We've been asked to bid for a framework with the state food reserve, and I want a robot arm for it: one that takes filled paper sacks off a conveyor and stacks them on pallets. It has to come with its own hand. Their depots still do this with people, and backs are giving out. Sacks are 25 kg, about 590 x 430 x 120 mm, though some depots fill them 400 or 460 wide. They arrive on rollers 50 mm across at 70 mm centres. Pallets are 1,200 x 1,000, stacked to 1.5 m from the floor, at 400 sacks an hour. Plan on 300 robots a year.

The tender asks for 140 kg at the tool flange, hand included, because they'll want bigger hands later, so the flange must be ISO 9409-1-125-6-M10. Reach is at least 2.5 m from the turning axis to the hand's axis, in any direction, since every hall is laid out differently. The load stays level within 0.3°. A power or air failure must not drop a sack, and no paint may rub on one. ISO 10218-1 applies, with hard stops that hold at full load, speed and reach. The halls are dusty. They have 400 V three-phase with 6.5 kW continuous for us, 5 bar air and concrete that takes M20 anchors. The forklifts limit the whole thing to 1,800 kg. The cabinet is a separate lot.

Price is half the score, so aim for a works cost under 35,000 euros; fifteen years of spares is most of the rest. We're a normal mid-size machine builder: welding, turning, sheet metal, milling, hobbing and painting here, but no gear grinder. Foundries, forges, moulders, heat treaters, platers and board assemblers are all within a day's drive.

# The design

**What 140 kg at full stretch asks**

A gantry would cover the pallet, but it needs columns round every hall's layout. An arm on one foot suits "any direction" better. I take a lower arm of 1,100 mm, a forearm of 1,400 mm, a shoulder 250 mm out and 1,140 mm up, and a tool axis 238 mm ahead of the wrist. With the elbow as straight as I allow it, the hand's axis reaches 2.84 m.

The pallet matters more than the longest reach. With the fingers 50 mm above a 1.5 m stack the axis can stand 1.25 to 2.6 m out, and just above the pallet's deck about the same. Sack centres lie within 0.55 m of the pallet's middle, so a pallet centred at 1.9 m fits.

The shoulder decides everything else. With the lower arm 75° forward, each kilogram hung on the elbow costs 9.81 x 1.1 x cos 15° = 10.4 N m. A 35 N m servo through a 154.8:1 cycloidal reducer, at 80 %, gives 4,334 N m. I estimate 4,300 N m to hold the arm there with full load. That leaves three kilograms, which settles several choices:

- A forearm motor at the elbow would put about 100 kg there, or 1,040 N m. It goes to the shoulder instead, facing the first, and drives the forearm through a crank and push rod.
- The forearm and wrist housing are aluminium A356. Iron with the same walls would weigh 2.6 times as much.
- A full counterweight 0.5 m behind the shoulder would need 4,300 / (9.81 x 0.5) = 880 kg. With the robot's 1,558 kg that breaks the 1,800 kg limit.

The forearm's own axis has the same drive. The load asks 140 x 9.81 x 1.4 = 1,920 N m, which leaves more than half for forearm, wrist and acceleration. The crank and push rod must never line up, so the controller keeps them between 19° and 133°. The rod's lever is then at least 475 x sin 19° = 155 mm, and the drive's peak of 10.8 kN m puts 70 kN into it. Across an eye, its weakest place, 1,100 mm² of S355 then see 64 MPa.

**Keeping the sack level without a motor**

Two more parallelograms carry the turret's level to the elbow plate and on to the wrist. A fifth servo and reducer could do it too, but would cost more than flat rods and a casting. They also take the moment of the 238 mm offset, 140 x 9.81 x 0.238 = 327 N m, off both arm drives. With the forearm 20° up the upper rod's lever shrinks to 94 mm, so the load alone puts 3.5 kN into it at rest; an emergency stop I estimate at 19 kN. The eyes get sealed full-complement roller bearings, which also keep the rods from rolling.

The rear rod is bent to clear the shoulder, with its knee about 207 mm off the line of pull. There stiffness counts, not strength, so it deepens from 52 to 84 mm, which makes the knee (84/52)³ = 4.2 times as stiff in bending.

The forearm hangs on one side of the lower arm and the wrist on the forearm's inner side, which brings the hand back to the middle plane. A forked forearm would avoid some twist, but needs a second wall bored in line. A closed box takes the twist well. Elbow and wrist turn on pairs of taper roller bearings, on 42CrMo4 shafts with ground fillets at their steps.

**A full turn, and still a hard stop**

The slew axis uses the same servo: a 4:1 gear pair and a hollow 37.34:1 reducer give 4,180 N m and 120°/s at just under 3,000 rpm. The reducer's main bearings carry the overturning moment. The gear pair sets the motor 140 mm aside, so that a tube of 88 mm bore can bring the cables up the middle. The teeth are hobbed and case-hardened; as we can't grind them, each is thinned by 0.12 mm.

A fixed stop would cost its lug and two buffers, (50 + 2 x 100) / 400 rad = 36°, before its own width. Instead the lug tips a dog on the base over by 28° onto a crush buffer, and the axis keeps 360°. The buffer takes 80 kN x 70 mm = 5.6 kJ; full load, speed and reach bring an estimated 4.9 kJ, rotor and gears included. Lower arm, crank and elbow have crush buffers too. The lower arm meets two at each end of its way: rubber ones of that size would take 1,200 J a pair, hardly more than the 1,164 J I estimate, and these take 2 x 1,260 = 2,520 J. Crush buffers are renewed after an overrun.

The wrist has a 1 kW servo and a 57:1 reducer, 219 N m. A 140 kg load a metre square has 23 kg m², so a quarter turn takes 0.8 s.

**Getting under a paper sack**

Suction leaks on dusty paper, and squeezing the sides bursts sacks. I reach underneath with sixteen 12 mm fingers at 70 mm pitch, which leaves 4 mm on each side between the rollers. Two jaws swing about 44°; open, their tips stand over 50 mm outside a 430 mm sack. Each jaw has a 50 mm air cylinder on a 74 mm lever, with an end lock that holds 1,340 N without air. One valve works both jaws and stays put without power. A top pad steadies the sack. Along its length only friction would hold it, so each finger bar carries a 9.5 mm end stop at both ends, 20 mm clear of the sack. With the brakes on at full speed I estimate 60 m/s² along the sack, 25 x 60 = 1.5 kN, and allow twice that for the run-up. Two stops share it: 1.5 kN x 105 mm = 158 N m puts 183 MPa into each across its screw holes, its weakest place, and the steel yields at about 210. Its two M6 screws see 8.6 kN each and stand 21. The jaws bolt on in three steps, for sacks 400, 434 and 468 mm wide. Fingers, side pads and end stops are bare stainless, and the top pad is faced with rubber.

**Three hundred a year**

Price decides the big pieces. Welded turrets and arms would need cutting, fitting and stress relief 300 times a year; sand castings spread a pattern over that number and put metal where I want it. Base, slew housing and turret are cast iron; lower arm, crank and elbow plate are ductile iron. They need 1° of draft, walls of mostly 11 to 14 mm where they are hollow, and chills or feed ribs at heavy bosses. Both seats of each taper bearing pair are cut in one set-up. The riser is welded, rods are flame-cut, and small plates are laser-cut. One servo serves three axes and one reducer two. Motors, reducers, bearings, seals and pneumatics are bought in common sizes, which also helps the spares.

Twelve lines run in one harness. It is clamped under the base's deck and again above the tube, and about a metre between the clamps takes the half turn each way. A conduit follows the levelling rods to the wrist and bows out at each pivot.

For assembly, the slew drive is screwed under the turret, and both go on the base. Lower arm and crank are hoisted between the cheeks, and the reducers come in from outside. The near cheek centres its reducer; the far one has 1 mm of play and is tightened last, because the crank's bearing already centres it. Forearm, wrist, rods, hand and harness follow. Grease goes in on the motor side of each reducer and out at a drain on the output side.

**Where it stands against the tender**

The model that follows doesn't yet have the stronger buffers and the wrist's stop I ask for under hard stops, nor the stronger hold on the jaws I ask for under power failure; they hold up its release.

- 140 kg: to be tested. By my estimate the shoulder holds it, with under 1 % in hand at its worst angle. Anything added to the forearm uses that up, and so may stronger stops at the elbow. The torque has to be worked out again with them; if it is over, the forearm must get lighter or the servo stronger.
- Reach 2.5 m, any direction: met, 2.84 m and 360°.
- Pallet and 1.5 m stack: met for reach. The jaws stand up to 65 mm outside the sack's sides and 36 mm outside its ends, so a sack beside others is released above them and drops at least 130 mm. To be tested with full sacks.
- 400 an hour: to be tested. At full load and reach the slew axis turns 2,230 kg m² (4.9 kJ at 2.09 rad/s), so two quarter turns at its rated 4,180 N m take 3.7 s of the 9.
- Level within 0.3°: estimated 0.19° at worst; to be tested.
- Sack widths, rollers, flange and anchor size: met. How hard a stop pulls at the anchors is to be tested.
- Mass: estimated at 1,558 kg with riser and hand; to be weighed.
- Hard stops and ISO 10218-1: missed. The lower arm has enough in hand, an estimated 1,164 of 2,520 J, but the forearm drive has 1,247 of 1,260 J, the arm's fall included in both. That is too little on an estimate: the forearm drive and elbow need stronger buffers, the elbow's for both arm drives running into it at once. The slew buffer's 4.9 of 5.6 kJ leaves out the push of a motor that is still driving: even its rated 4,180 N m adds about 1 kJ over the 0.23 rad of crush, so this buffer must be stronger too. Lugs, castings, the shoulder's bearings and the push rod's pins have to be worked out for their force, and for the 2 x 90 = 180 kN of the lower arm's pair. The wrist's turn has no hard stop, only limits in the controller; it needs one between wrist housing and tool flange.
- Power or air failure: missed. Brakes hold the arm, locks the jaws at rest, and end stops keep the sack from sliding out lengthwise. But the arm can also stop across the sack: 1.5 kN on a side pad 128 mm below its shaft is 192 N m, and a lock holds 1,340 N x 74 mm = 99 N m, or 172 N m with 5 bar behind it. The jaws need stronger locks or longer levers, and then a test in an emergency stop. This hand is for 25 kg. On the rollers the end stops need 40 mm free beyond each end of a sack, except in the middle 180 mm of its width; the depots have to confirm that they have it.
- No paint on sacks: met.
- Dust: seals or sealed bearings at the arm's pivots; to be tested.
- 400 V and 5 bar: met. 6.5 kW: to be tested, as the three large motors can briefly draw more together.
- Spares: common bought sizes serve this; supply contracts are still to be made.
- Works cost: not costed. Castings, shared drives and unground gears serve it, but whether it stays under 35,000 euros has to be worked out before we bid.

Crank and slew housing keep some thick places that may hold small voids, so I want first castings cut open.

design.py (build123d, millimetres) builds the pieces and their assembly, and ends with product, the parts list, where each made piece names the folder of its shop programs. Its other words: bodies: what moves as one, the first standing still; joins: how the copies of a body hold; joints: a tree, each at 0 in the pose drawn; stops: copies that meet at the end of a range; loops: pins that close a linkage; couples: gears, screws, belts and cables; followers: pushed along until they touch; cables: drawn only; order: each copy with the way it comes from, and how far; show: about six seconds of the product at work; stands: false if it is held, hung or bolted down; mounted: what a wall, door or bench holds; beside: lies by the product; yearly: how many are made in a year; spec: the ratings, loads, sizes and flows of such a product; drives: what moves each axis; tools: tool points with their payload. Part 1 of 6:

FILE: design.py
import math
from functools import cache
from types import SimpleNamespace as Sizes
from typing import NamedTuple

from build123d import *


def polar(radius, angle):
    return Vector(radius * math.cos(math.radians(angle)), radius * math.sin(math.radians(angle)))


def circle_of(count, d, z=0, start=0):
    return [Pos(polar(d / 2, start + 360 * k / count)) * Pos(0, 0, z) for k in range(count)]


def grid_of(xs, ys, z=0):
    return [Pos(x, y, z) for x in xs for y in ys]


def on(frame, places, then=Location()):
    return [frame * place * then for place in places]


class Holes(NamedTuple):
    """Like holes. Each place stands on the face, its z pointing out of the metal."""
    places: list
    d: float
    depth: float
    kind: str = "clear"  # clear, flat (a spot face or counterbore), sunk, point (of a drill), ream or tap (through), blind, blind ream or blind tap
    pitch: float = 0  # of a fine thread


FLIP = Rot(180, 0, 0)
FACING_X, FACING_Y = Rot(0, 90, 0), Rot(-90, 0, 0)  # z turned to +x, to +y
BACKING_X, BACKING_Y = Rot(0, -90, 0), Rot(90, 0, 0)  # z turned to -x, to -y
PITCH = {3: 0.5, 4: 0.7, 5: 0.8, 6: 1, 8: 1.25, 10: 1.5, 12: 1.75, 16: 2, 20: 2.5}
TAP_DRILL = {3: 2.5, 4: 3.3, 5: 4.2, 6: 5, 8: 6.8, 10: 8.5, 12: 10.2, 16: 14, 20: 17.5}
CLEAR = {3: 3.4, 4: 4.5, 5: 5.5, 6: 6.6, 8: 9, 10: 11, 12: 13.5, 16: 17.5, 20: 22}
KEY_DEPTH, HUB_KEY_DEPTH = {6: 3.5, 8: 4, 10: 5}, {6: 2.8, 8: 3.3, 10: 3.3}  # DIN 6885
DRAFT = 1  # degrees, on all sand castings
FIT = 0.05  # play of a pilot, off the inner piece
CLOSE_FIT = 0.03  # of the two pilots between a motor and its reducer, and of a bearing ring that floats
WIDE_FIT = 0.15  # more in each large seat that is milled for a pilot
CUP_PRESS = 0.04  # off the seat of a bearing's outer ring
PRESS, PIN_PRESS = 0.09, 0.04  # interference, on a turned piece and on a ground pin
SQUEEZE, GROOVE = 0.2, 1.4  # of an O-ring, and its groove's width, in cords
LEAD_IN = 1
TOOLING = 8  # holes by which a casting is screwed down for machining

# ---- Skeleton. The arm is laid out in side view: X forward, Y up, Z towards the near cheek.
SIDE = Location(Plane(origin=(0, 0, 0), x_dir=(0, -1, 0), z_dir=(-1, 0, 0)))
SHOULDER = Vector(250, 1140)
ARM_LENGTH, ARM_ANGLE = 1100, 71
FOREARM_LENGTH, FOREARM_ANGLE = 1400, -27
TAIL_LENGTH, TAIL_ANGLE = 475, 173  # forearm's tail and crank
EAR = polar(300, 160)  # rear levelling rod, from the shoulder and from the elbow
HORN = Vector(150, 155)  # upper levelling rod, from the elbow and from the wrist
AXIS_4, FLANGE_DROP = 238, 140  # tool flange, ahead of and below the wrist pivot
RISER_TURN, HAND_TURN = 20, 20
ELBOW = SHOULDER + polar(ARM_LENGTH, ARM_ANGLE)
WRIST = ELBOW + polar(FOREARM_LENGTH, FOREARM_ANGLE)
TAIL = polar(TAIL_LENGTH, TAIL_ANGLE)
# The controller's limits: lower arm and crank, from forward and level, and the angle between the two
ARM_LIMITS, CRANK_LIMITS, FOLD_LIMITS = (15, 125), (93, 193), (19, 133)

# ---- End stops: cast lugs meet buffers a degree past each limit, and the links have room for 14 of squeeze beyond
BUFFER = Sizes(d=75, tip=60, height=50, stud=12, stud_length=24)
SLEW_BUFFER = Sizes(d=50, tube=46, plate=5, height=100, stroke=70)
ARM_STOPS, CRANK_STOPS, FOLD_STOPS = ((low - 1, high + 1) for low, high in (ARM_LIMITS, CRANK_LIMITS, FOLD_LIMITS))
STOP_LEVER, TROUGH_R = 238, 288  # of the buffers round the shoulder, and of the trough in the turret's floor in which the lugs run
STOP_BEAM = Sizes(angle=214, inner=204, t=56, end=-70, buffers=(-18, 62))  # between the cheeks, with a pair of buffers on each face for the lower arm
ARM_LUG = Sizes(z=-64, back=[(260, 8), (238, 38), (130, 60)], root=150, r=8)  # corners, along its face and behind it
CRANK_STOP = Sizes(angle=238, lever=255, z=-109, back=[(266, 8), (250, 46), (130, 72)], root=150, r=8)  # the turret's face for the crank's heel, its buffer under the crank's arm, and the heel
ELBOW_STOP = Sizes(lever=270, z=(-149, -64), r=8, wall=24, core=36, rib=(80, 34))  # on the lower arm's far wall, between the forearm and its tail
STOP_TURN = Rot(0, 0, -12.5)  # lug and dog of axis 1 stand so far off the middle, clear of a base screw
SLEW_LUG = Sizes(reach=405, r=25, flare=(372, 87, 62), root=(262, 54, 30), top=17, ramp=(342, 370), nose=45)  # flare and root: discs of its outline
DOG = Sizes(y=400, z=34, t=50.8, hub=30, waist=(150, 26, 60), belly=(200, 34), neck=(247, 19, 25), head=(292, 36))  # along it: place, half width, and the radius of a hollow
DOG_LEAN, DOG_CRUSH = 14, 20  # the lug tips the dog over onto a buffer, so that axis 1 keeps its full turn, and then crushes that
DOG_PIN = Sizes(d=25, seat=28, collar=(36, 3), play=0.6)  # borne at both ends, by the base and by a bridge
DOG_BLOCK = Sizes(half=209, height=215, web=368, front=434, r=10, boss=70, rebate=62)  # cast on the base: two ribs that form a vee, and the web between them
DOG_POCKET = [(0, 161, 363, 54, 48), (105, 175, 357, 24, 54), (165, 174, 336, 22, 22)]  # cored in each rib: height, middle and size of three sections
DOG_BRIDGE = Sizes(size=(408, 52), t=19.05, screws=grid_of((-176, -140, 140, 176), (0,)))

ZERO_PIN, SLEW_ZERO_R = 12, 330
SHOULDER_ZERO = Sizes(r=218, angle=326, arm=95, crank=158, depth=16)  # with the angles of lower arm and crank at which the pins enter
WRIST_ZERO = Sizes(d=8, drum=-35, flange=42, depth=10)

# ---- Riser
RISER_HEIGHT, RISER_PLATE, RISER_HALF, RISER_FRONT, RISER_BACK, RISER_HOLE = 320, 30, 410, -460, 395, 460
LEG, LEG_WALL, LEG_INSET, FOOT_PLATE = 100, 6, 8, 19.05
LEG_X, LEG_YS = RISER_HALF - LEG_INSET - LEG / 2, (RISER_FRONT + LEG_INSET + LEG / 2, RISER_BACK - LEG_INSET - LEG / 2)
LEG_LENGTH = RISER_HEIGHT - RISER_PLATE - FOOT_PLATE
RAIL, RAIL_WALL, RAIL_HEIGHT = 60, 4, 125
SIDE_RAIL_LENGTH = LEG_YS[1] - LEG_YS[0] - LEG
FRONT_FOOT, FRONT_FOOT_SHIFT = 250, Vector(50, -20)
FRONT_ANCHORS = grid_of((85,), (-85,)) + grid_of((-85,), (-85,))
LEG_WELD = 6  # fillet all round each end of a leg
REAR_FOOT, ANCHOR_ACCESS = LEG + 2 * (LEG_WELD + 4), 50  # a rear anchor stands on its leg's axis, and is drilled and tightened through the top plate

# ---- Base
BASE_R, BASE_HEIGHT, BASE_WALL, BASE_WELL_R, BASE_DECK, BASE_SEAT = 367, 258, 14, 292, (155, 191), 185
SPOT_FACE, DRAINS = 2, circle_of(4, 510)  # drain holes of the well
BASE_RIBS, EARTH_WASHER = 8, 0.7
SLEW_DRAIN, EARTH, DECK_CLAMP = Pos(-61, 0), Pos(-90, 120), Pos(-22, 210)  # grease drain, earth screw and harness clamp under the deck
TRAY = Sizes(d=560, t=8, opening=(150, 280, 40, -115), screws=circle_of(4, 524), hole=9.5, sleeve=(6.8, 9), washer=(6.4, 12, 1.6))  # covers the riser's hole, and the harness slides on it; a hand reaches the drain through its opening
BASE_RING = Sizes(d=740, bore=606, t=6.35, screws=circle_of(6, 660, start=0))
BASE_DOWELS, BASE_DOWEL = [STOP_TURN * at for at in grid_of((-105, 105), (-353,))], (16, 40)
LUG_CIRCLE, LUG_R, LUG_HEIGHT, LUG_SEAT, LUG_START = 790, 30, 32, 30, 22.5
LUGS = circle_of(4, LUG_CIRCLE, start=LUG_START)
PORT = Sizes(y=378, pad=220, pad_height=150, window=160, window_height=115, plate=(206, 136), t=6.35, middle=72)  # connector plate
PORT_FRAME = Pos(0, PORT.y, 0) * Rot(DRAFT, 0, 0) * Pos(0, 0, PORT.middle) * FACING_Y
PORT_SCREWS = grid_of((-93, 93), (-56, 50))
POWER = Sizes(at=Pos(0, -18), flange=(140, 43), cut=(112, 35), screws=grid_of((-65, 65), (-16, 16)))  # rectangular connectors, EN 175301-801, size 24B
SIGNAL = Sizes(at=Pos(-28, 38), flange=(93, 43), cut=(60, 35), screws=grid_of((-41.5, 41.5), (-16, 16)))  # and 10B
SOCKETS, SOCKET_FLANGE, SOCKET_BACK = (POWER, SIGNAL), 3, 18
AIR_INLET, AIR_INLET_D = Pos(50, 38), 20
FORK = Sizes(t=12, width=50, r=24, loop=(235, 105), tie=175, height=235, foot=100, at=grid_of((-385, 385), (-318,)), screws=grid_of((0,), (-48, -82)))
FORK_LUG = Sizes(size=(64, 40), t=12.7, screws=grid_of((-12.5, 12.5), (0,)))  # ties the far end of each loop to the base
TUBE = Sizes(d=100, bore=88, collar=106, seat=30, height=205, bush=(80, 96, 2, 14))  # cable tube of axis 1; it ends under the slew motor's flange

# ---- Drives: bought cycloidal reducers and AC servos, z from the reducer's output face
# A pilot on the case centres the motor's flange; a dowel (diameter, length, angle) clocks the carrier to its link
SLEW_RV = Sizes(nose=440, race=410, body=520, flange=570, flange_z=70, start=12, top=110, plate=34, ball=28, hollow=138, ring=(24, 545), ring_screw=12, pilot=None, dowel=None,
                bolt_r=175, bolt_spread=(-24, -8, 8, 24), bolt=16, bolt_tapped=True, crank_r=150, planet=120, planet_z=(112, 132), journal=44, ratio=37.34, seal=(490, 3), face_seal=(150, 3))
SHOULDER_RV = Sizes(nose=270, race=246, body=310, flange=370, flange_z=83, start=8, top=108, plate=28, ball=18, hollow=70, ring=(24, 340), ring_screw=12, pilot=(300, 5), dowel=(16, 40, 94),
                    bolt_r=104, bolt_spread=(-18, 0, 18), bolt=16, bolt_tapped=False, crank_r=85, planet=110, planet_z=(110, 126), journal=36, ratio=154.8, seal=(312, 3), face_seal=(240, 3))
WRIST_RV = Sizes(nose=130, race=120, body=160, flange=200, flange_z=28, start=2, top=46, plate=13, ball=9, hollow=40, ring=(12, 184), ring_screw=8, pilot=(152, 4), dowel=(8, 20, 90),
                 bolt_r=47, bolt_spread=(-12, 12), bolt=8, bolt_tapped=False, crank_r=42, planet=48, planet_z=(48, 58), journal=16, ratio=57, seal=(156, 2), face_seal=(110, 2))
# The carrier's nose centres its link, so that dowel is a diamond pin: two lands, so wide for each diameter, bear along the bolt circle and leave it free towards the axis
DIAMOND = Sizes(land={8: 2, 16: 3}, sunk=1, press=0.025)
MAIN_MOTOR = Sizes(square=180, corner=230, flange=20, spigot=114.3, circle=200, screw=12, shaft=35, reach=55, collar=8, length=230, cap=(130, 42), stator=(156, 96, 36, 150),
                   brake=(140, 183, 222), bearing=(40, 80, 18), key=(10, 8, 40), draw=12, power=(48, 180, 125), encoder=(32, 250, 105), seal=(115, 2), tap=18, eyes=(60, 190), guarded=(0, 180))
WRIST_MOTOR = Sizes(square=130, corner=164, flange=13, spigot=110, circle=145, screw=8, shaft=22, reach=40, collar=10, length=122, cap=(84, 26), stator=(108, 66, 26, 76),
                    brake=(96, 96, 116), bearing=(25, 52, 12), key=(6, 6, 25), draw=8, power=(28, 84, 60), encoder=(20, 135, 50), seal=(110, 2), tap=14.5, eyes=(), guarded=())
MOTOR_GUARD = Sizes(size=(130, 236), z=142, t=6.35, boss=(20, 4))  # on the eyebolt bosses of each shoulder motor
PLUG_GUARD = Sizes(t=1.9, r=2, length=120, drop=135, corner=35, x=33, z=210, foot=26, screws=grid_of((15,), (-12, 12)))  # hangs before each shoulder motor's plugs
MAIN_FLANGE = Sizes(roof=129, rim=138, boss=260, face=156, seat=125, ports=[Pos(0, 113), Pos(0, -113)], eyes=[Pos(113, 0), Pos(-113, 0)])
WRIST_FLANGE = Sizes(roof=61, rim=62, boss=164, face=82, seat=62, ports=[Pos(0, 74)])
OUTPUT_Z = 122  # output faces of the shoulder reducers, each side of the middle
GEAR = Sizes(module=2, pinion=28, wheel=112, width=28, bore=130, z=150, screws=circle_of(6, 156), backlash=0.12)
GEAR_CENTRES = GEAR.module * (GEAR.pinion + GEAR.wheel) / 2
SLEW_Z = RISER_HEIGHT + BASE_SEAT
HOUSING = Sizes(d=600, skirt=25, flange=20, pilot=(486, 5), dome=470, room=448, roof=79, top=99, neck=104, boss=(24, 8), seal=4, dowel=(12, 40, 135),
                ports=grid_of((130,), (-100, 100)) + grid_of((-20,), (-170, 170)))  # z from the reducer's top
HOUSING_Z = SLEW_Z + SLEW_RV.top

# ---- Turret
FOOT_Z, FOOT_HEIGHT = HOUSING_Z + HOUSING.flange, 25
CHEEK_IN, CHEEK_OUT, CHEEK_R, CHEEK_BORE, TURRET_WALL = 150, 255, 200, 316, 14
CHEEK_OUTLINE = [(-140, 862, 22), (352, 862, 22), (432, 922, 22), (432, 1240, 22), (*tuple(SHOULDER)[:2], CHEEK_R + 4)]
NECK_R, NECK_BORE, NECK_TOP, PILLAR = 255, 482, 850, 70
FLOOR, FLOOR_BACK = 925, -20  # between the cheeks; behind it the neck's roof lies open
NECK_WINDOWS, NECK_WINDOW = [(125, 765), (-125, 765)], (76, 120)
MOTOR_WELL = Sizes(half=105, r=249, floor=690)  # cored 8 clear of the slew motor's flange, with the neck's wall carried round it; the neck's bore is 6 clear of the housing's milled dome
CHEEK_PLAY = (WIDE_FIT + FIT, 1)  # the near cheek centres its reducer; the far one is centred by the crank's bearing before it is screwed tight
# The robot is lifted by two M20 hoist rings in the tops of its cheeks, with a spreader, its arm at the zero holes so that it hangs level; the lower arm alone by an M16 ring in its head
HOIST, ARM_HOIST = Sizes(d=20, z=178), Sizes(d=16, depth=22, rib=(70, 36))
RATING_PLATE = Sizes(size=(110, 125), t=0.91, at=Pos(0, 753, CHEEK_OUT), screws=grid_of((-49, 49), (-56, 56)))
EAR_Z, HORN_Z = (160, 195), (150, 185)  # lugs of the rear rod, and of the upper rod on the elbow plate

# ---- Lower arm and crank
ARM_Z, ARM_WALL, ARM_EDGE, HUB_R, HUB_FACE = (-72, 112), 11, 8, 195, OUTPUT_Z + 4
ARM_PARTING = sum(ARM_Z) / 2
ARM_OUTLINE = [(0, 0, HUB_R), (245, -212, -60), (940, -112, 40), (1125, -74, 40), (ARM_LENGTH, 0, 102), (900, 112, 40), (165, 212, -60)]
HATCH_FRAME = Pos(143, -168, ARM_PARTING) * Rot(0, 0, 10.6) * BACKING_Y
HATCH = Sizes(size=(170, 156), t=4.76, window=(84, 110), screws=grid_of((60,), (-57, -19, 19, 57)) + [Pos(-64, 0)])
ARM_PLUGS = [Pos(265, -152, ARM_PARTING + z) * BACKING_Y for z in (-57, -19, 19, 57)]
SENSOR, SENSOR_HEIGHT = Pos(470, -30, ARM_Z[0]) * FLIP, 26  # collision sensor on the far wall
HUB_RELIEF = (140, 5)  # in the middle of each reducer seat
HUB_DRAIN = Sizes(plug=(12, 1.5), sunk=10, well=16, r=70, rib=32, arm=(125, 94), crank=(92, -112))  # old grease leaves each shoulder reducer on its output side, by the relief and a bore (angle, z) to the hub's rim
CRANK_BEARING = Sizes(bore=100, d=150, width=24, end_play=2)  # 6020; its outer ring floats in the lower arm
CRANK = Sizes(z=(-146, -80), d=400, recess=326, arm_z=(-146, -90), parting=-114, eye=55, root=110)
PUSH_LUG_Z = (-150, -86)

# ---- Elbow, forearm and wrist pivots: pairs of taper roller bearings, packed with grease
ELBOW_BEARING = Sizes(name=30216, bore=80, d=140, width=28.25, cup=22, seal=(100, 140, 12), nut=(80, 2, 105, 18), shoulder=124, fillet=8)
PLATE_BEARING = Sizes(name=30208, bore=40, d=80, width=19.75, cup=16, seal=(60, 80, 8), nut=(40, 1.5, 58, 14), shoulder=70, spacer=(40.3, 48.3), fillet=1.2)
WRIST_BEARING = Sizes(name=30210, bore=50, d=90, width=21.75, cup=17, seal=(70, 90, 10), nut=(50, 1.5, 70, 16), shoulder=78, spacer=(50.3, 60.3), fillet=5)
ELBOW_CONES, PLATE_CONES, WRIST_CONES = (-58, 98), (146, 192), (-60, 100)  # backs of the inner rings
SHAFT_SHOULDER = -72  # both shafts step down in a large ground fillet; a collar bridges it, backs the inner ring and is the seal's track
SLEEVE_END, CONE_FRONT = 116, 2  # an inner ring's front stands so far behind the back of its outer ring
GREASE_RING = (81, 139, 0.5)  # behind each elbow bearing, against the hollow arm
FOREARM_Z, FOREARM_WALL, FOREARM_PARTING, FOREARM_PAD = (-207, -80), 12, -128, -210
FOREARM_OUTLINE = [(0, 0, 106), (590, -432, -400), (1040, -634, -600), (FOREARM_LENGTH, 0, 80), (1020, -280, 400), (520, -268, 400)]
TAIL_OUTLINE = [(0, 0, 100), (TAIL.X, TAIL.Y, CRANK.eye)]  # solid, since the push rod pulls beside it
FOREARM_PORT, FOREARM_PORT_D = (700, 48), 70  # core hole
FOREARM_GATE, FOREARM_GATE_D = (520, 40), 50  # pad where the sprue is milled off
ELBOW_FLANGE = Sizes(d=176, t=18, screws=circle_of(8, 146), screw=12)
WRIST_SHAFT_FLANGE = Sizes(d=124, t=14, screws=circle_of(6, 100), screw=10)
PLATE = Sizes(web=(160, 182), parting=170, hub=56, hub_z=(136, 200), eye=36, corner=(-250, 190, 30), rib=(36, 155, 26), rib_z=194)
ELBOW_CAP, CAP_WALL = Sizes(d=106, t=14, spigot=6, screws=circle_of(2, 93, start=40)), 4
HOSE_ARM = Sizes(at=Pos(0, 160, PLATE.web[1]), width=50, t=7.94, r=10, leg=62, reach=118, screws=grid_of((-13, 13), (-40,)), taps=grid_of((0,), range(0, 80, 20)))  # a row of holes, to set the holder by
HOUSING_4 = Sizes(barrel=62, z=(-72, 122), body_z=(-70, 100), r=112, bottom=-62, top=35, opening=168, horn_z=(74, 108), lug_z=(77, 112), pad=115)
WRIST_CAP = Sizes(d=120, t=10, spigot=8, screws=circle_of(2, 106, start=40))
WRIST_OUTPUT = -78
TOOL_FLANGE = Sizes(d=160, pilot=1.5, pcd=125, recess=80, recess_depth=8, drain=34, dowel=polar(62.5, 30))  # ISO 9409-1-125-6-M10

# ---- Rods, each eye with a sealed bearing on a pin. Those of the levelling rods take a moment, so that the rods can't roll; the push rod lies against a thrust washer at each end
ROD_EYE = Sizes(name="double-row full-complement cylindrical roller bearing SL045005-PP", bore=25, d=47, width=30, outer_width=29, grooves=24.7, clip=(45.2, 1.8, 1.5), clip_d=49.8,
                t=31.75, r=35, land=21.5, press=0.02, recess=56, nut=(25, 1.5, 38, 9), lug=35, spacer=(33, 4), abutment=32, head=(40, 7))
PUSH_EYE = Sizes(name="spherical roller bearing BS2-2207-2RS", bore=35, d=72, width=28, t=38.1, r=50, shoulder=63, clip=(75, 2.65, 2.5), nut=(35, 1.5, 52, 9), lug=PUSH_LUG_Z[1] - PUSH_LUG_Z[0],
                 spacer=(47.8, 7.3), abutment=43, head=(76, 10), washer=(48, 74, 2))
REAR_KINK, REAR_HALF, UPPER_HALF, PUSH_HALF = (320, 230), 26, 15, 19
KNEE_HALF = 42  # the rear rod deepens from its eyes to its knee, where its pull bends it most
CONDUIT = 42
CLIP = Sizes(band=22, wall=4, base=11, seat=4, mouth=0.7)  # snap-in conduit holder; its mouth as a share of the bore
CLIP_COVER = Sizes(width=12, t=2, groove=1, barb=0.6)  # snaps round a holder and shuts its mouth
SLEEVE, SENSOR_CONDUIT, HARNESS_D = 26, 20, 55  # round a main motor's two leads, the sensor's lead, and all twelve lines on axis 1
POWER_CABLE, WRIST_CABLE, SIGNAL_CABLE, AIR_LINE, THIN_CABLE = 16, 12, 8, 8, 5
# Diameter and place in the harness: power, then encoders of axes 2, 3 and 1; power and encoder of axis 4; hand board, air, cells, collision sensor
LINES = [(d, polar(r, angle)) for d, r, angles in ((POWER_CABLE, 10.5, (180, 300, 60)), (SIGNAL_CABLE, 22.5, (240, 266, 15)), (WRIST_CABLE, 20.5, (120,)), (SIGNAL_CABLE, 22.5, (88, 152)),
                                                   (AIR_LINE, 22.5, (214,)), (THIN_CABLE, 23, (180, 345))) for angle in angles]
# Screwed two-part clamps, DIN 3015-1 sizes 6 and 3; shut, their bore is 1 under what they hold. Those of the harness squeeze a rubber insert with a hole for each line
CLAMP, INSERT = Sizes(width=30, plate=3, grip=1), Sizes(rim=(60, 2), grip=0.5, slit=0.4)
HARNESS_CLAMP = Sizes(holds=HARNESS_D, length=86, height=66, screws=grid_of((0,), (-33, 33)))
LEAD_CLAMP, SENSOR_CLAMP = (Sizes(holds=d, length=50, height=36, screws=grid_of((0,), (-16.5, 16.5))) for d in (SLEEVE, SENSOR_CONDUIT))
HARNESS_ARM = Sizes(width=90, t=6.35, r=8, leg=62, reach=50, screws=grid_of((-25, 25), (-48,)), taps=on(Rot(0, 0, 90), HARNESS_CLAMP.screws))  # carries the harness's upper clamp, over the cable tube
# On the slew housing, behind the neck's windows: the leads of axes 2, 3 and 1, the last stacked on the sensor's clamp, and the conduit
NECK_CLAMPS, NECK_CLIP = [Pos(125, -160) * Rot(0, 0, -90), Pos(125, 160) * Rot(0, 0, 90), Pos(-95, 170) * Rot(0, 0, 125)], Pos(-105, -170) * Rot(0, 0, -110)
REAR_CLIPS, UPPER_CLIPS = [430, 850], [310, 1140]  # along the rods

# ---- Sheet boxes: valves on the wrist, encoder cells on the turret
VALVE_BOX = Sizes(w=232, h=130, deep=50, t=1.52, r=1.5, posts=grid_of((-104, 104), (-50, 50)), mounts=grid_of((-70, 0), (18,)), gland=25, glands=[(10, 1), (70, -1)], board=Pos(64, 18), clip=-50, vents=(-88, -52))
CELL_BOX = Sizes(w=210, h=80, deep=32, t=1.52, r=1.5, posts=[Pos(-92, 0), Pos(92, 0)], mounts=grid_of((55,), (-22, 22)), gland=16, glands=[(25, -1)], board=Pos(-36, 0), vents=())
VENT, GLAND_HEIGHT = (20, 26, 4), 6  # the valves exhaust through the box's underside
VALVE_BOX_AT, CELL_BOX_AT = (358, -8, 30), (-50, 1415, EAR_Z[0])
STRAP = Sizes(t=6.35, r=8, height=40, y=10, start=215, screws=(232, 262))
CELL_STAY = Sizes(t=9.53, half=16, screws=[(17, 1262), (19, 1232)])
VALVES = [Pos(-30, -8), Pos(-30, -40)]
VALVE_SCREWS = grid_of((-8, 8), (-9,))
HAND_BOARD = Sizes(w=64, h=58, t=1.6, screws=grid_of((-27.5, 27.5), (-24.5, 24.5)), cabinet_plug=(-24, 0), switch_plug=(0, 22), coil_plugs=[(10.5 * k - 15.5, -21) for k in range(4)])
CELL_BOARD = Sizes(w=90, h=54, t=1.6, screws=grid_of((-40, 40), (-22, 22)), holders=grid_of((15,), (9.2, -9.2)), pegs=[Pos(-2.75, -6), Pos(-49.23, 6)], peg=2.64, plug=(38, 0))  # for two AA holders
BOARD_POST = 8

# ---- Hand. Each jaw is laid out about its shaft: X outward, Y up, Z along the sack.
HAND_PLATE = Sizes(half=(130, 215), t=15.88, boss=40, sink=9)  # no head stands on it, as the hose loop sweeps it
BEAM = Sizes(w=20, h=54, length=330, x=120, screws=(-130, 0, 130))
HAND_RAIL = Sizes(w=20, h=40, length=480)
CHEEK_DROP = 116
JAW_PIVOT = (168, -HAND_PLATE.t - BEAM.h - HAND_RAIL.h / 2 - CHEEK_DROP)
JAW_CHEEK = Sizes(t=9.53, z=130, screws=[(-108, CHEEK_DROP), (32, CHEEK_DROP)], slot=3, tie=(42, 68), post=(-18, 74))
JAW_STEPS = (-17, 0, 17)  # of each jaw along the rails, for sacks 400, 434 and 468 wide; the cylinder's post then moves twice as far
JAW_CHEEK_OUTLINE = [(0, 0, 28), (54, 28, 6), (54, 136, 6), (-126, 136, 6), (-126, 84, 6), (-82, 66, -10)]
CLAMP_PLATE = Sizes(size=(192, 56), at=(-36, 114), t=9.53)
ARM_T, INNER_Z, OUTER_Z, LEVER = 15.88, 63.5, 141.5, 74
JAW_SHAFT = Sizes(middle=30, journal=25, end=20, length=314, lever_key=(8, 7, 20), key=(6, 6, 14))  # journals and keys
BUSH = Sizes(bore=25, d=28, length=11, flange=(35, 1.5))
BAR = (20, 30)  # section of finger bar, pad bar and tie bar
FINGER_BAR = Sizes(at=(77, -178), length=630)
END_STOP = Sizes(size=(137, 70), t=9.53, x=-58.5)  # at both ends of each finger bar, 20 clear of the sack, which could otherwise slide out lengthwise
FINGER = Sizes(d=12, count=8, pitch=70, top=FINGER_BAR.at[1] + BAR[1] / 2, stud=20, screw=10, low=-235, r=22, reach=150, chamfer=1)  # each hangs on a nut; a cross screw keeps it from turning
PAD_BAR = (64, -115)
BAR_SCREWS = (-8, 8)
SIDE_PAD = Sizes(size=(540, 72), t=4.76, y=-128, screws=(-25, 25))
TOP_PAD = Sizes(size=(380, 200), t=4.76, facing=5, screws=grid_of((-12, 12), (-22, 22)))  # faced with rubber
JAW_CYLINDER = Sizes(bore=50, stroke=50, d=57, body=(18, 163), nose=(45, 26), rod=20, thread=(16, 1.5, 32), eye=21, lock=(26, 52), z=52.8)
JAW_PIN = Sizes(d=16, shoulder=25, head=(24, 11), key=8, thread=(12, 18), washer=(17, 30, 3))  # ISO 7379
REED_SWITCHES = (77, 124)  # along the cylinder
PAD_CYLINDER = Sizes(size=(44, 112, 200), rods=(-39, 0, 39), rod=16, plate=12, stroke=150, lift=75, screws=grid_of((-13, 13), (-47, 47)))
HOSES, HOSE_CLIP = 17, Rot(0, 0, -74.5) * Pos(195, 0)  # the holder stands before the valve box's gland when axis 4 is in the middle of its range
MANIFOLD, REGULATOR = Pos(-80, 200, 0) * Rot(0, 0, 90), Pos(90, -HAND_PLATE.half[1], -HAND_PLATE.t / 2) * BACKING_Y

# ---- What it works on
SACK = (590, 432, 118)
PALLET = Sizes(corner=(-862, -2057), size=(1243, 931), block=(120, 78, 97), deck=20, layers=7)


# ================================================================ frames
AT_RISER = Rot(0, 0, RISER_TURN)
AT_BASE = AT_RISER * Pos(0, 0, RISER_HEIGHT)
AT_SLEW = AT_BASE * Pos(0, 0, BASE_SEAT)  # carrier of the slew reducer
AT_HOUSING = Rot(0, 0, -90) * Pos(0, 0, HOUSING_Z)
AT_SLEW_MOTOR = AT_HOUSING * Pos(-GEAR_CENTRES, 0, HOUSING.top) * Rot(0, 0, -90)
AT_CHEEKS = [SIDE * Pos(SHOULDER) * turn * Pos(0, 0, OUTPUT_Z) for turn in (Location(), Rot(0, 180, 0))]
AT_ARM = SIDE * Pos(SHOULDER) * Rot(0, 0, ARM_ANGLE)
AT_CRANK = SIDE * Pos(SHOULDER) * Rot(0, 0, FOREARM_ANGLE + TAIL_ANGLE)
AT_CARRIERS = [AT_ARM * Pos(0, 0, OUTPUT_Z), AT_CRANK * FLIP * Pos(0, 0, OUTPUT_Z)]
AT_PLATE = SIDE * Pos(ELBOW)
AT_FOREARM = AT_PLATE * Rot(0, 0, FOREARM_ANGLE)
AT_WRIST = SIDE * Pos(WRIST)
AT_WRIST_SHAFT = AT_FOREARM * Pos(FOREARM_LENGTH, 0, 0)
DRIVE_4 = Pos(AXIS_4, WRIST_OUTPUT, 0) * FACING_Y
AT_DRIVE_4 = AT_WRIST * DRIVE_4
AT_HAND = Pos(0, -WRIST.X - AXIS_4, WRIST.Y - FLANGE_DROP) * Rot(0, 0, HAND_TURN)
AT_CARRIER_4 = AT_HAND * Pos(0, 0, FLANGE_DROP + WRIST_OUTPUT)
AT_MOTORS = [AT_SLEW_MOTOR, *[at * Pos(0, 0, MAIN_FLANGE.face) for at in AT_CHEEKS]]
AT_WRIST_MOTOR = AT_DRIVE_4 * Pos(0, 0, WRIST_FLANGE.face)
AT_JAWS = [AT_HAND * Rot(0, 0, turn) * Pos(0, -JAW_PIVOT[0], JAW_PIVOT[1]) * SIDE for turn in (0, 180)]
AT_VALVE_BOX = AT_WRIST * Pos(VALVE_BOX_AT) * FACING_X
AT_CELL_BOX = SIDE * Pos(CELL_BOX_AT)
# Each pin stands on the face of its lug, z towards the rod.
AT_ROD_PINS = [SIDE * Pos(SHOULDER + EAR) * Pos(0, 0, EAR_Z[1]), AT_PLATE * Pos(EAR) * Pos(0, 0, EAR_Z[1]),
               AT_PLATE * Pos(HORN) * Pos(0, 0, HORN_Z[0]) * FLIP, AT_WRIST * Pos(HORN) * Pos(0, 0, HOUSING_4.lug_z[1])]
AT_PUSH_PINS = [AT_CRANK * Pos(TAIL_LENGTH, 0, PUSH_LUG_Z[0]) * FLIP, AT_FOREARM * Pos(TAIL) * Pos(0, 0, PUSH_LUG_Z[0]) * FLIP]
ROD_MID, PUSH_MID = (eye.spacer[1] + eye.width / 2 for eye in (ROD_EYE, PUSH_EYE))
AT_REAR_ROD = AT_ROD_PINS[0] * Pos(0, 0, ROD_MID) * Rot(0, 0, ARM_ANGLE)
AT_UPPER_ROD = AT_PLATE * Pos(HORN) * Pos(0, 0, HORN_Z[0] - ROD_MID) * Rot(0, 0, FOREARM_ANGLE)
AT_PUSH_ROD = SIDE * Pos(SHOULDER + polar(TAIL_LENGTH, FOREARM_ANGLE + TAIL_ANGLE)) * Pos(0, 0, PUSH_LUG_Z[0] - PUSH_MID) * Rot(0, 0, ARM_ANGLE) * FLIP


# ================================================================ features
def belt(*discs, inset=0):
    """The outline of a belt laid anticlockwise round discs (x, y, radius); a negative radius makes a hollow corner."""
    discs = [(Vector(x, y), r - inset) for x, y, r in discs]
    runs = []
    for (a, ra), (b, rb) in zip(discs, discs[1:] + discs[:1]):
        normal = math.degrees(math.atan2((b - a).Y, (b - a).X) - math.acos((ra - rb) / (b - a).length))
        runs.append((a + polar(ra, normal), b + polar(rb, normal), normal))
    edges = []
    for (centre, r), before, after in zip(discs, runs[-1:] + runs, runs):
        sweep = (after[2] - before[2]) % 360 - (360 if r < 0 else 0)
        edges += [Edge.make_three_point_arc(before[1], centre + polar(r, before[2] + sweep / 2), after[0]), Edge.make_line(after[0], after[1])]
    return Face(Wire(edges))


def flank(a, b, along, hand=1):
    """On the right (or left) tangent from disc a to disc b of a belt, so far from a; z points out of the metal, y along the tangent."""
    run = Vector(b[0] - a[0], b[1] - a[1])
    normal = math.degrees(math.atan2(run.Y, run.X) - hand * math.acos((a[2] - b[2]) / run.length))
    return Pos(a[0], a[1]) * Rot(0, 0, normal) * Pos(a[2], hand * along) * FACING_X


def buffer_seat(struck):
    """Where a buffer stands that just touches this place."""
    return struck * Pos(0, 0, BUFFER.height) * FLIP


def buffer_holes(seats):
    return Holes(seats, BUFFER.stud, BUFFER.stud_length + 3, "blind tap")


def lug_face(lug, face, hand=1):
    """A stop lug whose face lies along x, so far to the left (or right) of it."""
    return belt(*[(x, hand * (face + y), lug.r) for x, y in [(lug.root, lug.r), *lug.back][::hand]])


def pane(w, h, r, x=0, y=0):
    """A rectangle with round corners."""
    return belt(*[(x + i * (w / 2 - r), y + j * (h / 2 - r), r) for i, j in ((-1, -1), (1, -1), (1, 1), (-1, 1))])


def round_face(r, x=0, y=0):
    return Face(Wire([Edge.make_circle(r, Plane((x, y, 0)))]))


def flat_face(*points):
    return Face(Wire.make_polygon(points))


def rectangle(x0, y0, x1, y1):
    return flat_face((x0, y0), (x1, y0), (x1, y1), (x0, y1))


def slab(face, z0, z1, mode=Mode.ADD, at=Location()):
    extrude(at * Pos(0, 0, z0) * face, z1 - z0, dir=Plane(at).z_dir, mode=mode)


def disc(d, z0, z1, mode=Mode.ADD, at=Location()):
    slab(round_face(d / 2), z0, z1, mode, at)


def lathe(*profile, mode=Mode.ADD, at=Location()):
    """Revolves the points (diameter, z) about z."""
    revolve(at * flat_face(*[(d / 2, 0, z) for d, z in profile]), Axis(at.position, Plane(at).z_dir), mode=mode)


def drawn(face, z0, parting, z1, edge=0):
    """A solid with the draft of a sand mould to both sides of the parting, its rims chamfered by edge."""
    with BuildPart() as body:
        for z in (z0, z1):
            if z != parting:
                extrude(Pos(0, 0, parting) * face, abs(z - parting), dir=(0, 0, math.copysign(1, z - parting)), taper=DRAFT)
        if edge:
            rims = body.faces().filter_by(Plane.XY).filter_by(lambda f: abs(f.center().Z - parting) > 1e-3)
            chamfer(rims.edges(), edge)
    return body.part


def blend(d, z, r, at=Location()):
    """The fillet round a boss of diameter d that stands on the face at z."""
    x, back = d / 2, r * (1 - math.sqrt(0.5))
    corner = Wire.make_polygon([(x + r, 0, z), (x - 2, 0, z), (x - 2, 0, z + r), (x, 0, z + r)], close=False)
    arc = Edge.make_three_point_arc((x, 0, z + r), (x + back, 0, z + back), (x + r, 0, z))
    revolve(at * Face(Wire([*corner.edges(), arc])), Axis(at.position, Plane(at).z_dir))


def seat(d, face, floor, at=Location()):
    """A bored seat from face to floor, with its lead-in."""
    way = math.copysign(1, floor - face)
    lathe((0, face), (d + 2 * LEAD_IN, face), (d, face + way * LEAD_IN), (d, floor), (0, floor), mode=Mode.SUBTRACT, at=at)


def drill_size(holes):
    if "tap" in holes.kind:
        return holes.d - holes.pitch if holes.pitch else TAP_DRILL[holes.d]
    return holes.d - (0.3 if holes.d <= 13 else 0.5) * ("ream" in holes.kind)


def drilled_depth(holes):
    return holes.depth + (2 * (holes.pitch or PITCH[holes.d]) if "blind" in holes.kind else 0)


def drill(*sets):
    for holes in sets:
        d, depth, steps = holes.d, holes.depth, []
        if "blind" in holes.kind:
            core, deep = drill_size(holes), drilled_depth(holes)
            steps = [(core, -depth)] * (core < d) + [(core, -deep), (0, -deep - 0.3 * core)]
        cone = {"sunk": d / 2, "point": 0.3 * d}.get(holes.kind)
        profile = [(0, 0), (d, 0), (0, -cone)] if cone else [(0, 0), (d, 0), (d, -depth), *(steps or [(0, -depth)])]
        tool = Solid.revolve(flat_face(*[(a / 2, 0, z) for a, z in profile]), 360, Axis.Z)
        add([place * tool for place in holes.places], mode=Mode.SUBTRACT)


def folded(points, t, r):
    """The section of a strip of thickness t, bent with inner radius r along the middle line through points."""
    points = [Vector(p) for p in points]
    ways = [(b - a).normalized() for a, b in zip(points, points[1:])]
    left = [Vector(-way.Y, way.X) * (t / 2) for way in ways]
    sides = []
    for hand in (1, -1):
        last, edges = points[0] + left[0] * hand, []
        for k, corner in enumerate(points[1:-1]):
            back = (r + t / 2) * math.tan(math.radians(ways[k].get_angle(ways[k + 1]) / 2))
            start, end = corner - ways[k] * back + left[k] * hand, corner + ways[k + 1] * back + left[k + 1] * hand
            edges += [Edge.make_line(last, start), Edge.make_tangent_arc(start, ways[k], end)]
            last = end
        sides += edges + [Edge.make_line(last, points[-1] + left[-1] * hand)]
    return Face(Wire(sides + [Edge.make_line(p + side, p - side) for p, side in ((points[0], left[0]), (points[-1], left[-1]))]))


def plate(face, t, *holes, cuts=()):
    with BuildPart() as piece:
        slab(face, 0, t)
        for cut in cuts:
            slab(cut, 0, t, Mode.SUBTRACT)
        drill(*holes)
    return piece.part


def turned(*profile, holes=()):
    with BuildPart() as piece:
        lathe(*profile)
        drill(*holes)
    return piece.part


def bush_profile(bore, d, z0, z1, edge=0.5):
    return [(bore + 2 * edge, z0), (d - 2 * edge, z0), (d, z0 + edge), (d, z1 - edge), (d - 2 * edge, z1), (bore + 2 * edge, z1), (bore, z1 - edge), (bore, z0 + edge)]


def lifted(places, z, then=Location()):
    return on(Pos(0, 0, z), places, then)


def rounds(places, d):
    return [round_face(d / 2, p.position.X, p.position.Y) for p in places]


# ================================================================ riser: a weldment
RISER_FACE = pane(2 * RISER_HALF, RISER_BACK - RISER_FRONT, 10, y=(RISER_FRONT + RISER_BACK) / 2)
RISER_CUTS = [round_face(RISER_HOLE / 2), *[round_face(ANCHOR_ACCESS / 2, hand * LEG_X, LEG_YS[1]) for hand in (-1, 1)]]
RISER_HOLES = [Holes(lifted(LUGS, RISER_PLATE), 20, RISER_PLATE, "tap"), Holes(lifted(BASE_DOWELS, RISER_PLATE), BASE_DOWEL[0], RISER_PLATE, "ream"),
               Holes([Pos(0, 0, RISER_PLATE) * at * p for at in FORK.at for p in FORK.screws], 12, RISER_PLATE, "tap"), Holes(lifted(TRAY.screws, RISER_PLATE), 6, 15, "blind tap")]


def make_riser_plate():
    """Its top is milled flat after welding."""
    return plate(RISER_FACE, RISER_PLATE, *RISER_HOLES, cuts=RISER_CUTS)


def box_tube(side, wall, length):
    with BuildPart() as tube:
        slab(pane(side, side, 2 * wall), 0, length)
        slab(pane(side - 2 * wall, side - 2 * wall, wall), 0, length, Mode.SUBTRACT)
    return tube.part


def make_riser_leg():
    return box_tube(LEG, LEG_WALL, LEG_LENGTH)


def make_side_rail():
    return box_tube(RAIL, RAIL_WALL, SIDE_RAIL_LENGTH)


def make_front_foot():
    return plate(pane(FRONT_FOOT, FRONT_FOOT, 8), FOOT_PLATE, cuts=rounds(FRONT_ANCHORS, CLEAR[20]))


def make_rear_foot():
    return plate(pane(REAR_FOOT, REAR_FOOT, 8), FOOT_PLATE, cuts=[round_face(CLEAR[20] / 2)])


def make_harness_tray():
    return plate(round_face(TRAY.d / 2), TRAY.t, cuts=[pane(*TRAY.opening), *rounds(TRAY.screws, TRAY.hole)])


# ================================================================ base
def bolt_places(rv, z):
    """The screws through a reducer's carrier: a group in each of its three pillars."""
    return [Pos(polar(rv.bolt_r, 60 + 120 * k + angle)) * Pos(0, 0, z) for k in range(3) for angle in rv.bolt_spread]


def ring_places(rv, z):
    count, d = rv.ring
    return circle_of(count, d, z, start=180 / count)


def dowel_place(rv, z):
    return Pos(polar(rv.bolt_r, rv.dowel[2])) * Pos(0, 0, z)


def diamond_place(rv):
    """Half of the pin stands in the carrier, its x pointing away from the axis."""
    return dowel_place(rv, -rv.dowel[1] / 2) * Rot(0, 0, rv.dowel[2])


def dowel_holes(places, dowel):
    """For half of its length."""
    return Holes(places, dowel[0], dowel[1] / 2 + 1, "blind ream")


def lean(height):
    return height * math.tan(math.radians(DRAFT))


PORT_WINDOW = pane(PORT.window, 80, 5, y=PORT.y - 25)
BASE_DECK_HOLES = [Holes(bolt_places(SLEW_RV, BASE_SEAT), CLEAR[16], BASE_SEAT - BASE_DECK[0]), Holes(lifted(bolt_places(SLEW_RV, 0), BASE_DECK[0], FLIP), 27, SPOT_FACE, "flat")]
BASE_LUG_HOLES = [Holes(lifted(LUGS, LUG_HEIGHT), 34, LUG_HEIGHT - LUG_SEAT, "flat"), Holes(lifted(LUGS, 0, FLIP), CLEAR[20], LUG_HEIGHT)]
BASE_RING_HOLES = Holes(lifted(BASE_RING.screws, BASE_HEIGHT), 6, BASE_WALL, "tap")
BASE_DOWEL_HOLES, BASE_ZERO_HOLE = dowel_holes(lifted(BASE_DOWELS, 0, FLIP), BASE_DOWEL), Holes([STOP_TURN * Pos(0, SLEW_ZERO_R, BASE_HEIGHT)], ZERO_PIN, BASE_WALL, "ream")
DOG_FRAME = STOP_TURN * Pos(0, -DOG.y, DOG.z) * BACKING_Y  # on its pivot, in its middle plane
BRIDGE_FACE = DOG.t / 2 + DOG_PIN.play
DOG_BOSS_FACE = -BRIDGE_FACE - DOG_PIN.collar[1]
# Each buffer lies along the chord on which the dog's belly moves.
DOG_SEATS = [Rot(0, 0, -hand * DOG_LEAN) * Pos(0, DOG.belly[0]) * Rot(0, 0, -hand * DOG_CRUSH / 2) * Pos(hand * (DOG.belly[1] + SLEW_BUFFER.height), 0) for hand in (1, -1)]
DOG_BUFFERS = [DOG_FRAME * at * turn for at, turn in zip(DOG_SEATS, (BACKING_X, FACING_X))]
DOG_HOLES = [Holes([DOG_FRAME * Pos(0, 0, DOG_BOSS_FACE)], DOG_PIN.d, DOG_PIN.seat + 2, "ream"), Holes(on(DOG_FRAME, lifted(DOG_BRIDGE.screws, BRIDGE_FACE)), 16, 30, "blind tap"), buffer_holes(DOG_BUFFERS)]
FORK_LUG_Z = FORK.height - FORK.loop[1] / 2
FORK_LUG_ANGLE = math.degrees(math.asin((FORK.at[0].position.Y + FORK.loop[0] + (FORK.t + FORK_LUG.size[1]) / 2) / (BASE_R - lean(FORK_LUG_Z) + FORK_LUG.t)))
FORK_LUGS = [Rot(0, 0, angle) * Pos(BASE_R - lean(FORK_LUG_Z), 0, FORK_LUG_Z) * Rot(0, 90 - DRAFT, 0) for angle in (180 - FORK_LUG_ANGLE, FORK_LUG_ANGLE)]
EARTH_PLACE, DRAIN_PLACE, DECK_CLAMP_PLACE = (place * Pos(0, 0, BASE_DECK[0]) * FLIP for place in (EARTH, SLEW_DRAIN, DECK_CLAMP * Rot(0, 0, -90)))
BASE_JIG_HOLES = [Holes(lifted(DRAINS, BASE_DECK[1]), TOOLING, BASE_DECK[1] - BASE_DECK[0]), Holes(on(PORT_FRAME, PORT_SCREWS), 6, 12, "blind tap"),
                  Holes([at * p for at in FORK_LUGS for p in FORK_LUG.screws], 12, BASE_WALL + 1, "tap"), Holes([EARTH_PLACE, *on(DECK_CLAMP_PLACE, HARNESS_CLAMP.screws)], 6, 13, "blind tap")]

BASE_DRAIN_HOLES = [Holes([DRAIN_PLACE], 16, SPOT_FACE, "flat"), Holes(lifted([SLEW_DRAIN], BASE_SEAT), 10, BASE_SEAT - BASE_DECK[0], "tap", 1)]


LUG_OUTLINE = belt((LUG_CIRCLE / 2, 0, LUG_R), (BASE_R - 40, 0, LUG_R + 10))
DOG_BLOCK_OUTLINE = STOP_TURN * pane(2 * DOG_BLOCK.half, 180, DOG_BLOCK.r, y=90 - DOG_BLOCK.front)
# Drum, pad of the connector plate, lugs, and the block of the slew stop: outline, height and chamfer.
BASE_BLOCKS = [(round_face(BASE_R), BASE_HEIGHT, 0), (pane(PORT.pad, 100, 8, y=PORT.y - 50), PORT.pad_height, 3),
               *[(Rot(0, 0, LUG_START + 360 * k / len(LUGS)) * LUG_OUTLINE, LUG_HEIGHT, 3) for k in range(len(LUGS))], (DOG_BLOCK_OUTLINE, DOG_BLOCK.height, 3)]


@cache
def dog_vee():
    """The room in which the dog swings, round the boss for its pin."""
    web = DOG_BLOCK.web - DOG.y
    with BuildPart() as vee:
        slab(flat_face(*[(at * Pos(0, y)).position for at, ys in zip(DOG_SEATS, ((-220, 60), (60, -220))) for y in ys]), web - 10, DOG.t, at=DOG_FRAME)
        add(drawn(STOP_TURN * pane(500, 60, 8, y=30 - DOG_BLOCK.web), -30, 0, BASE_HEIGHT), mode=Mode.SUBTRACT)
        add(drawn(STOP_TURN * pane(DOG_BLOCK.boss, 60, 4, y=30 - DOG.y - DOG_BOSS_FACE - 4), -30, 0, DOG_BLOCK.rebate - 2), mode=Mode.SUBTRACT)
    return vee.part


def dog_faces():
    """What is milled off the pin's boss, and off the ribs where the bridge lies."""
    return [DOG_FRAME * Pos(0, 0, z) * Solid.extrude(rectangle(-half, -DOG.z, half, DOG_BLOCK.rebate - DOG.z), (0, 0, 20)) for z, half in ((DOG_BOSS_FACE, DOG_BLOCK.boss), (BRIDGE_FACE, DOG_BLOCK.half + 1))]


@cache
def base_skin():
    with BuildPart() as skin:
        for outline, height, edge in BASE_BLOCKS:
            add(drawn(outline, 0, 0, height, edge))
        add(dog_vee(), mode=Mode.SUBTRACT)
        lathe((0, BASE_DECK[1]), (2 * BASE_WELL_R - 12, BASE_DECK[1]), (2 * BASE_WELL_R, BASE_DECK[1] + 6), (2 * BASE_WELL_R + 4, BASE_HEIGHT), (0, BASE_HEIGHT), mode=Mode.SUBTRACT)
    return skin.part


@cache
def base_room():  # with its ribs
    inner, roof, well = 2 * (BASE_R - BASE_WALL), BASE_HEIGHT - BASE_WALL, 2 * (BASE_WELL_R + BASE_WALL)
    with BuildPart() as room:
        lathe((0, 0), (inner, 0), (inner - 2 * lean(roof), roof - 6), (inner - 20, roof), (well + 16, roof), (well + 4, roof - 6), (well, BASE_DECK[0] + 12), (well - 24, BASE_DECK[0]), (0, BASE_DECK[0]))
        rib = flat_face((215, BASE_DECK[0]), (BASE_R - 30, 20), (BASE_R, 20), (BASE_R, BASE_HEIGHT), (215, BASE_HEIGHT))
        for k in range(BASE_RIBS):
            slab(rib, -6, 6, Mode.SUBTRACT, Rot(0, 0, LUG_START + 360 * k / BASE_RIBS) * BACKING_Y)
        disc(2 * DOG.hub, DOG_BOSS_FACE - DOG_PIN.seat - 2, DOG_BOSS_FACE, Mode.SUBTRACT, DOG_FRAME)
        slab(PORT_WINDOW, 0, PORT.window_height)
        for hand in (-1, 1):
            loft([STOP_TURN * Pos(0, 0, z) * pane(w, h, DOG_BLOCK.r, hand * x, -y) for z, x, y, w, h in DOG_POCKET], ruled=True)
    return room.part


def make_base():
    with BuildPart() as base:
        add(base_skin())
        add([base_room(), *dog_faces()], mode=Mode.SUBTRACT)
        seat(SLEW_RV.nose + WIDE_FIT, BASE_DECK[1], BASE_SEAT)
        seat(TUBE.d, BASE_SEAT, BASE_DECK[0])
        drill(*BASE_DECK_HOLES, *BASE_LUG_HOLES, BASE_RING_HOLES, BASE_DOWEL_HOLES, BASE_ZERO_HOLE, *BASE_JIG_HOLES, *DOG_HOLES, *BASE_DRAIN_HOLES)
    return base.part


def make_base_ring():
    ring = BASE_RING
    return plate(round_face(ring.d / 2), ring.t, cuts=[round_face(ring.bore / 2), *rounds(ring.screws, CLEAR[6]), *rounds(BASE_ZERO_HOLE.places, ZERO_PIN + 2)])


DOG_EYE, BRIDGE_EYE = (Holes([Pos(0, 0, t)], DOG_PIN.d, t, "ream") for t in (DOG.t, DOG_BRIDGE.t))


def make_stop_dog():
    """The lug pushes its round head, and its round belly bears on the buffer."""
    waist, neck = ((half + r, y, -r) for y, half, r in (DOG.waist, DOG.neck))
    side = [waist, (0, *DOG.belly), neck]
    return plate(belt((0, 0, DOG.hub), *side, (0, *DOG.head), *[(-x, y, r) for x, y, r in side[::-1]]), DOG.t, DOG_EYE)


def make_dog_pin():
    d, tight, collar, z0, z1 = DOG_PIN.d - FIT, DOG_PIN.d + PIN_PRESS, DOG_PIN.collar[0], DOG_BOSS_FACE - DOG_PIN.seat, BRIDGE_FACE + DOG_BRIDGE.t + LEAD_IN
    return turned((0, z0), (tight - 2 * LEAD_IN, z0), (tight, z0 + LEAD_IN), (tight, DOG_BOSS_FACE), (collar, DOG_BOSS_FACE), (collar, -BRIDGE_FACE), (d, -BRIDGE_FACE), (d, z1 - LEAD_IN), (d - 2 * LEAD_IN, z1), (0, z1))


def make_dog_bridge():
    return plate(pane(*DOG_BRIDGE.size, 6), DOG_BRIDGE.t, BRIDGE_EYE, cuts=rounds(DOG_BRIDGE.screws, CLEAR[16]))


SOCKET_SCREWS = [socket.at * p for socket in SOCKETS for p in socket.screws]
PORT_HOLES = [Holes(lifted(SOCKET_SCREWS, PORT.t), 4, PORT.t, "tap")]


def make_connector_plate():
    return plate(pane(*PORT.plate, 6), PORT.t, *PORT_HOLES, cuts=rounds(PORT_SCREWS, CLEAR[6]) + [socket.at * pane(*socket.cut, 2) for socket in SOCKETS] + rounds([AIR_INLET], AIR_INLET_D + 0.5))


# Middle line of the fork bracket: foot, leg, and the loop to which the robot is lashed in transport. It is no lifting point.
FORK_LINE = [(-FORK.foot, FORK.t / 2), (0, FORK.t / 2), (0, FORK.height), (FORK.loop[0], FORK.height), (FORK.loop[0], FORK.height - FORK.loop[1]), (FORK.t / 2 + FORK.tie, FORK.height - FORK.loop[1])]
FORK_HOLES = [Holes(lifted(FORK.screws, FORK.t), CLEAR[12], FORK.t)]


def make_fork_bracket():
    with BuildPart() as bracket:
        slab(folded(FORK_LINE, FORK.t, FORK.r - FORK.t / 2), -FORK.width / 2, FORK.width / 2, at=Location(Plane.YZ))
        drill(*FORK_HOLES)
    return bracket.part


def make_fork_tie():
    return bar(FORK.width, FORK.t, FORK.tie, [])


def make_fork_lug():
    return plate(pane(*FORK_LUG.size, 2), FORK_LUG.t, cuts=rounds(FORK_LUG.screws, CLEAR[12]))


def make_cable_tube():
    d, seat_d, end = TUBE.d, TUBE.d + PRESS, TUBE.height
    return turned((TUBE.bore + 4, -TUBE.seat), (seat_d - 2, -TUBE.seat), (seat_d, 2 - TUBE.seat), (seat_d, 0), (TUBE.collar, 0), (TUBE.collar, 8), (d, 11), (d, end - 4), (d - 3, end),
                  (TUBE.bore + 4, end), (TUBE.bore, end - 2), (TUBE.bore, 2 - TUBE.seat))


# ================================================================ axis 1: gear pair and its housing
def gear_face(teeth):
    """Involute teeth at 20 degrees, one of them centred on +x."""
    m, pressure = GEAR.module, math.radians(20)
    pitch = m * teeth / 2
    base, root, tip = pitch * math.cos(pressure), pitch - 1.25 * m, pitch + m
    involute = lambda r: math.tan(a := math.acos(min(base / r, 1))) - a
    half = lambda r: math.degrees((math.pi * m / 2 - GEAR.backlash) / (2 * pitch) + involute(pitch) - involute(r))
    low, edges = max(base, root), []
    for k in range(teeth):
        mid, step = 360 * k / teeth, 360 / teeth
        up, down = ([polar(r, mid + hand * half(r)) for r in (low, (low + tip) / 2, tip)] for hand in (-1, 1))
        edges += [Edge.make_three_point_arc(*up), Edge.make_line(up[2], down[2]), Edge.make_three_point_arc(*down[::-1])]
        gap = [down[0], polar(root, mid + half(root)), polar(root, mid + step - half(root)), polar(low, mid + step - half(low))]
        edges += [Edge.make_line(a, b) for a, b in zip(gap, gap[1:]) if (a - b).length > 1e-6]
    return Face(Wire(edges))


def hub_keyway(bore, key):
    """Width and reach from the axis of a hub's keyway, DIN 6885."""
    return key[0], bore / 2 + HUB_KEY_DEPTH[key[0]]


def keyway_face(bore, key):
    width, reach = hub_keyway(bore, key)
    return flat_face((0, -width / 2), (reach, -width / 2), (reach, width / 2), (0, width / 2))


WHEEL_HOLES = [Holes(lifted(GEAR.screws, GEAR.width), CLEAR[8], GEAR.width)]
PINION_LENGTH = MAIN_MOTOR.reach + 1 - MAIN_MOTOR.collar


# Hobbed and case-hardened; the flanks stay unground, as the shop has no gear grinder, and the backlash allows for the quench
def make_centre_gear():
    with BuildPart() as gear:
        slab(gear_face(GEAR.wheel), 0, GEAR.width)
        seat(GEAR.bore, 0, GEAR.width)
        drill(*WHEEL_HOLES)
    return gear.part


def make_slew_pinion():
    with BuildPart() as pinion:
        slab(gear_face(GEAR.pinion), 0, PINION_LENGTH)
        seat(MAIN_MOTOR.shaft, PINION_LENGTH, 0)
        slab(keyway_face(MAIN_MOTOR.shaft, MAIN_MOTOR.key), 0, PINION_LENGTH, Mode.SUBTRACT)
    return pinion.part


def motor_places(motor, z):
    return circle_of(4, motor.circle, z, start=45)


def spigot_step(motor):
    """Diameter and depth of the step for the O-ring round a motor's spigot."""
    return round(motor.spigot + 2 * GROOVE * motor.seal[1], 1), (1 - SQUEEZE) * motor.seal[1]


def spigot_profile(motor, face, floor):
    d, depth = spigot_step(motor)
    return [(d, face), (d, face - depth), (motor.spigot + 1, face - depth), (motor.spigot, face - depth - 0.5), (motor.spigot, floor)]


SLEW_SEAL = (TUBE.d, 120, 12)
HOUSING_SEAT, HOUSING_PILOT = SLEW_RV.flange + WIDE_FIT + FIT, HOUSING.pilot[0] - FIT - 2 * WIDE_FIT
HOUSING_ROOM = [(HOUSING.room - 20, HOUSING.roof), (HOUSING.room - 4, HOUSING.roof - 8)]
HOUSING_RING_HOLES = [Holes(on(FLIP, ring_places(SLEW_RV, 0)), CLEAR[12], HOUSING.flange), Holes(on(FLIP, circle_of(4, SLEW_RV.ring[1])), 8, HOUSING.flange, "tap")]  # the second for jacking screws
NECK_CLAMP_SCREWS = [at * p for at in NECK_CLAMPS for p in LEAD_CLAMP.screws]
HARNESS_ARM_AT = Pos((HARNESS_CLAMP.height + HARNESS_ARM.t) / 2, 0, HOUSING.top) * Rot(0, 0, 90)
HOUSING_DOWEL = Pos(polar(SLEW_RV.ring[1] / 2, HOUSING.dowel[2]))
HOUSING_PIN_HOLES = [Holes([HOUSING_DOWEL * FLIP], HOUSING.dowel[0], HOUSING.flange, "ream"), Holes([STOP_TURN * Pos(-SLEW_ZERO_R, 0, -HOUSING.skirt) * FLIP], ZERO_PIN, HOUSING.skirt + SLEW_LUG.top, "ream")]
HOUSING_TOP_HOLES = [Holes(on(Pos(-GEAR_CENTRES, 0), motor_places(MAIN_MOTOR, HOUSING.top)), MAIN_MOTOR.screw, MAIN_MOTOR.tap, "blind tap"),
                     Holes(lifted(HOUSING.ports, HOUSING.top), 10, HOUSING.top - HOUSING.roof, "tap", 1), Holes(lifted([*NECK_CLAMP_SCREWS, NECK_CLIP], HOUSING.top), 6, 13.5, "blind tap"),
                     Holes(on(HARNESS_ARM_AT, HARNESS_ARM.screws), 8, 13, "blind tap")]


def housing_bosses():
    """Under the screws of the motor and the clamps, whose holes must not reach the grease."""
    d, height = HOUSING.boss
    boss = turned((0, -height), (d - 1, -height), (d, 1), (0, 1))
    return lifted([*on(Pos(-GEAR_CENTRES, 0), motor_places(MAIN_MOTOR, 0)), *NECK_CLAMP_SCREWS, NECK_CLIP], HOUSING.roof, boss)


@cache
def housing_body():
    h, pilot, step = HOUSING, HOUSING_PILOT, HOUSING.flange + HOUSING.pilot[1]
    with BuildPart() as body:
        lathe((0, h.roof), *HOUSING_ROOM, (h.room, 0), (HOUSING_SEAT, 0), (HOUSING_SEAT, LEAD_IN - h.skirt), (HOUSING_SEAT + 2 * LEAD_IN, -h.skirt),
              (h.d + 2, -h.skirt), (h.d, h.flange), (pilot, h.flange), (pilot, step), (h.dome, step), (h.dome, h.top - LEAD_IN), (h.dome - 2 * LEAD_IN, h.top), (0, h.top))
    return body.part


def slew_lug(sole=-HOUSING.skirt):
    s, (foot, crest) = SLEW_LUG, SLEW_LUG.ramp
    side = [(-s.flare[0], -s.flare[1], -s.flare[2]), (-s.root[0], -s.root[1], s.root[2])]
    with BuildPart() as lug:
        add(drawn(STOP_TURN * belt((-s.reach, 0, s.r), *side, *[(x, -y, r) for x, y, r in side[::-1]]), sole, sole, s.nose))
        lathe((0, sole), (HOUSING.d - 10, sole), (HOUSING.d - 10, s.top), (2 * foot, s.top), (2 * crest, s.nose), (0, s.nose), mode=Mode.SUBTRACT)
    return lug.part
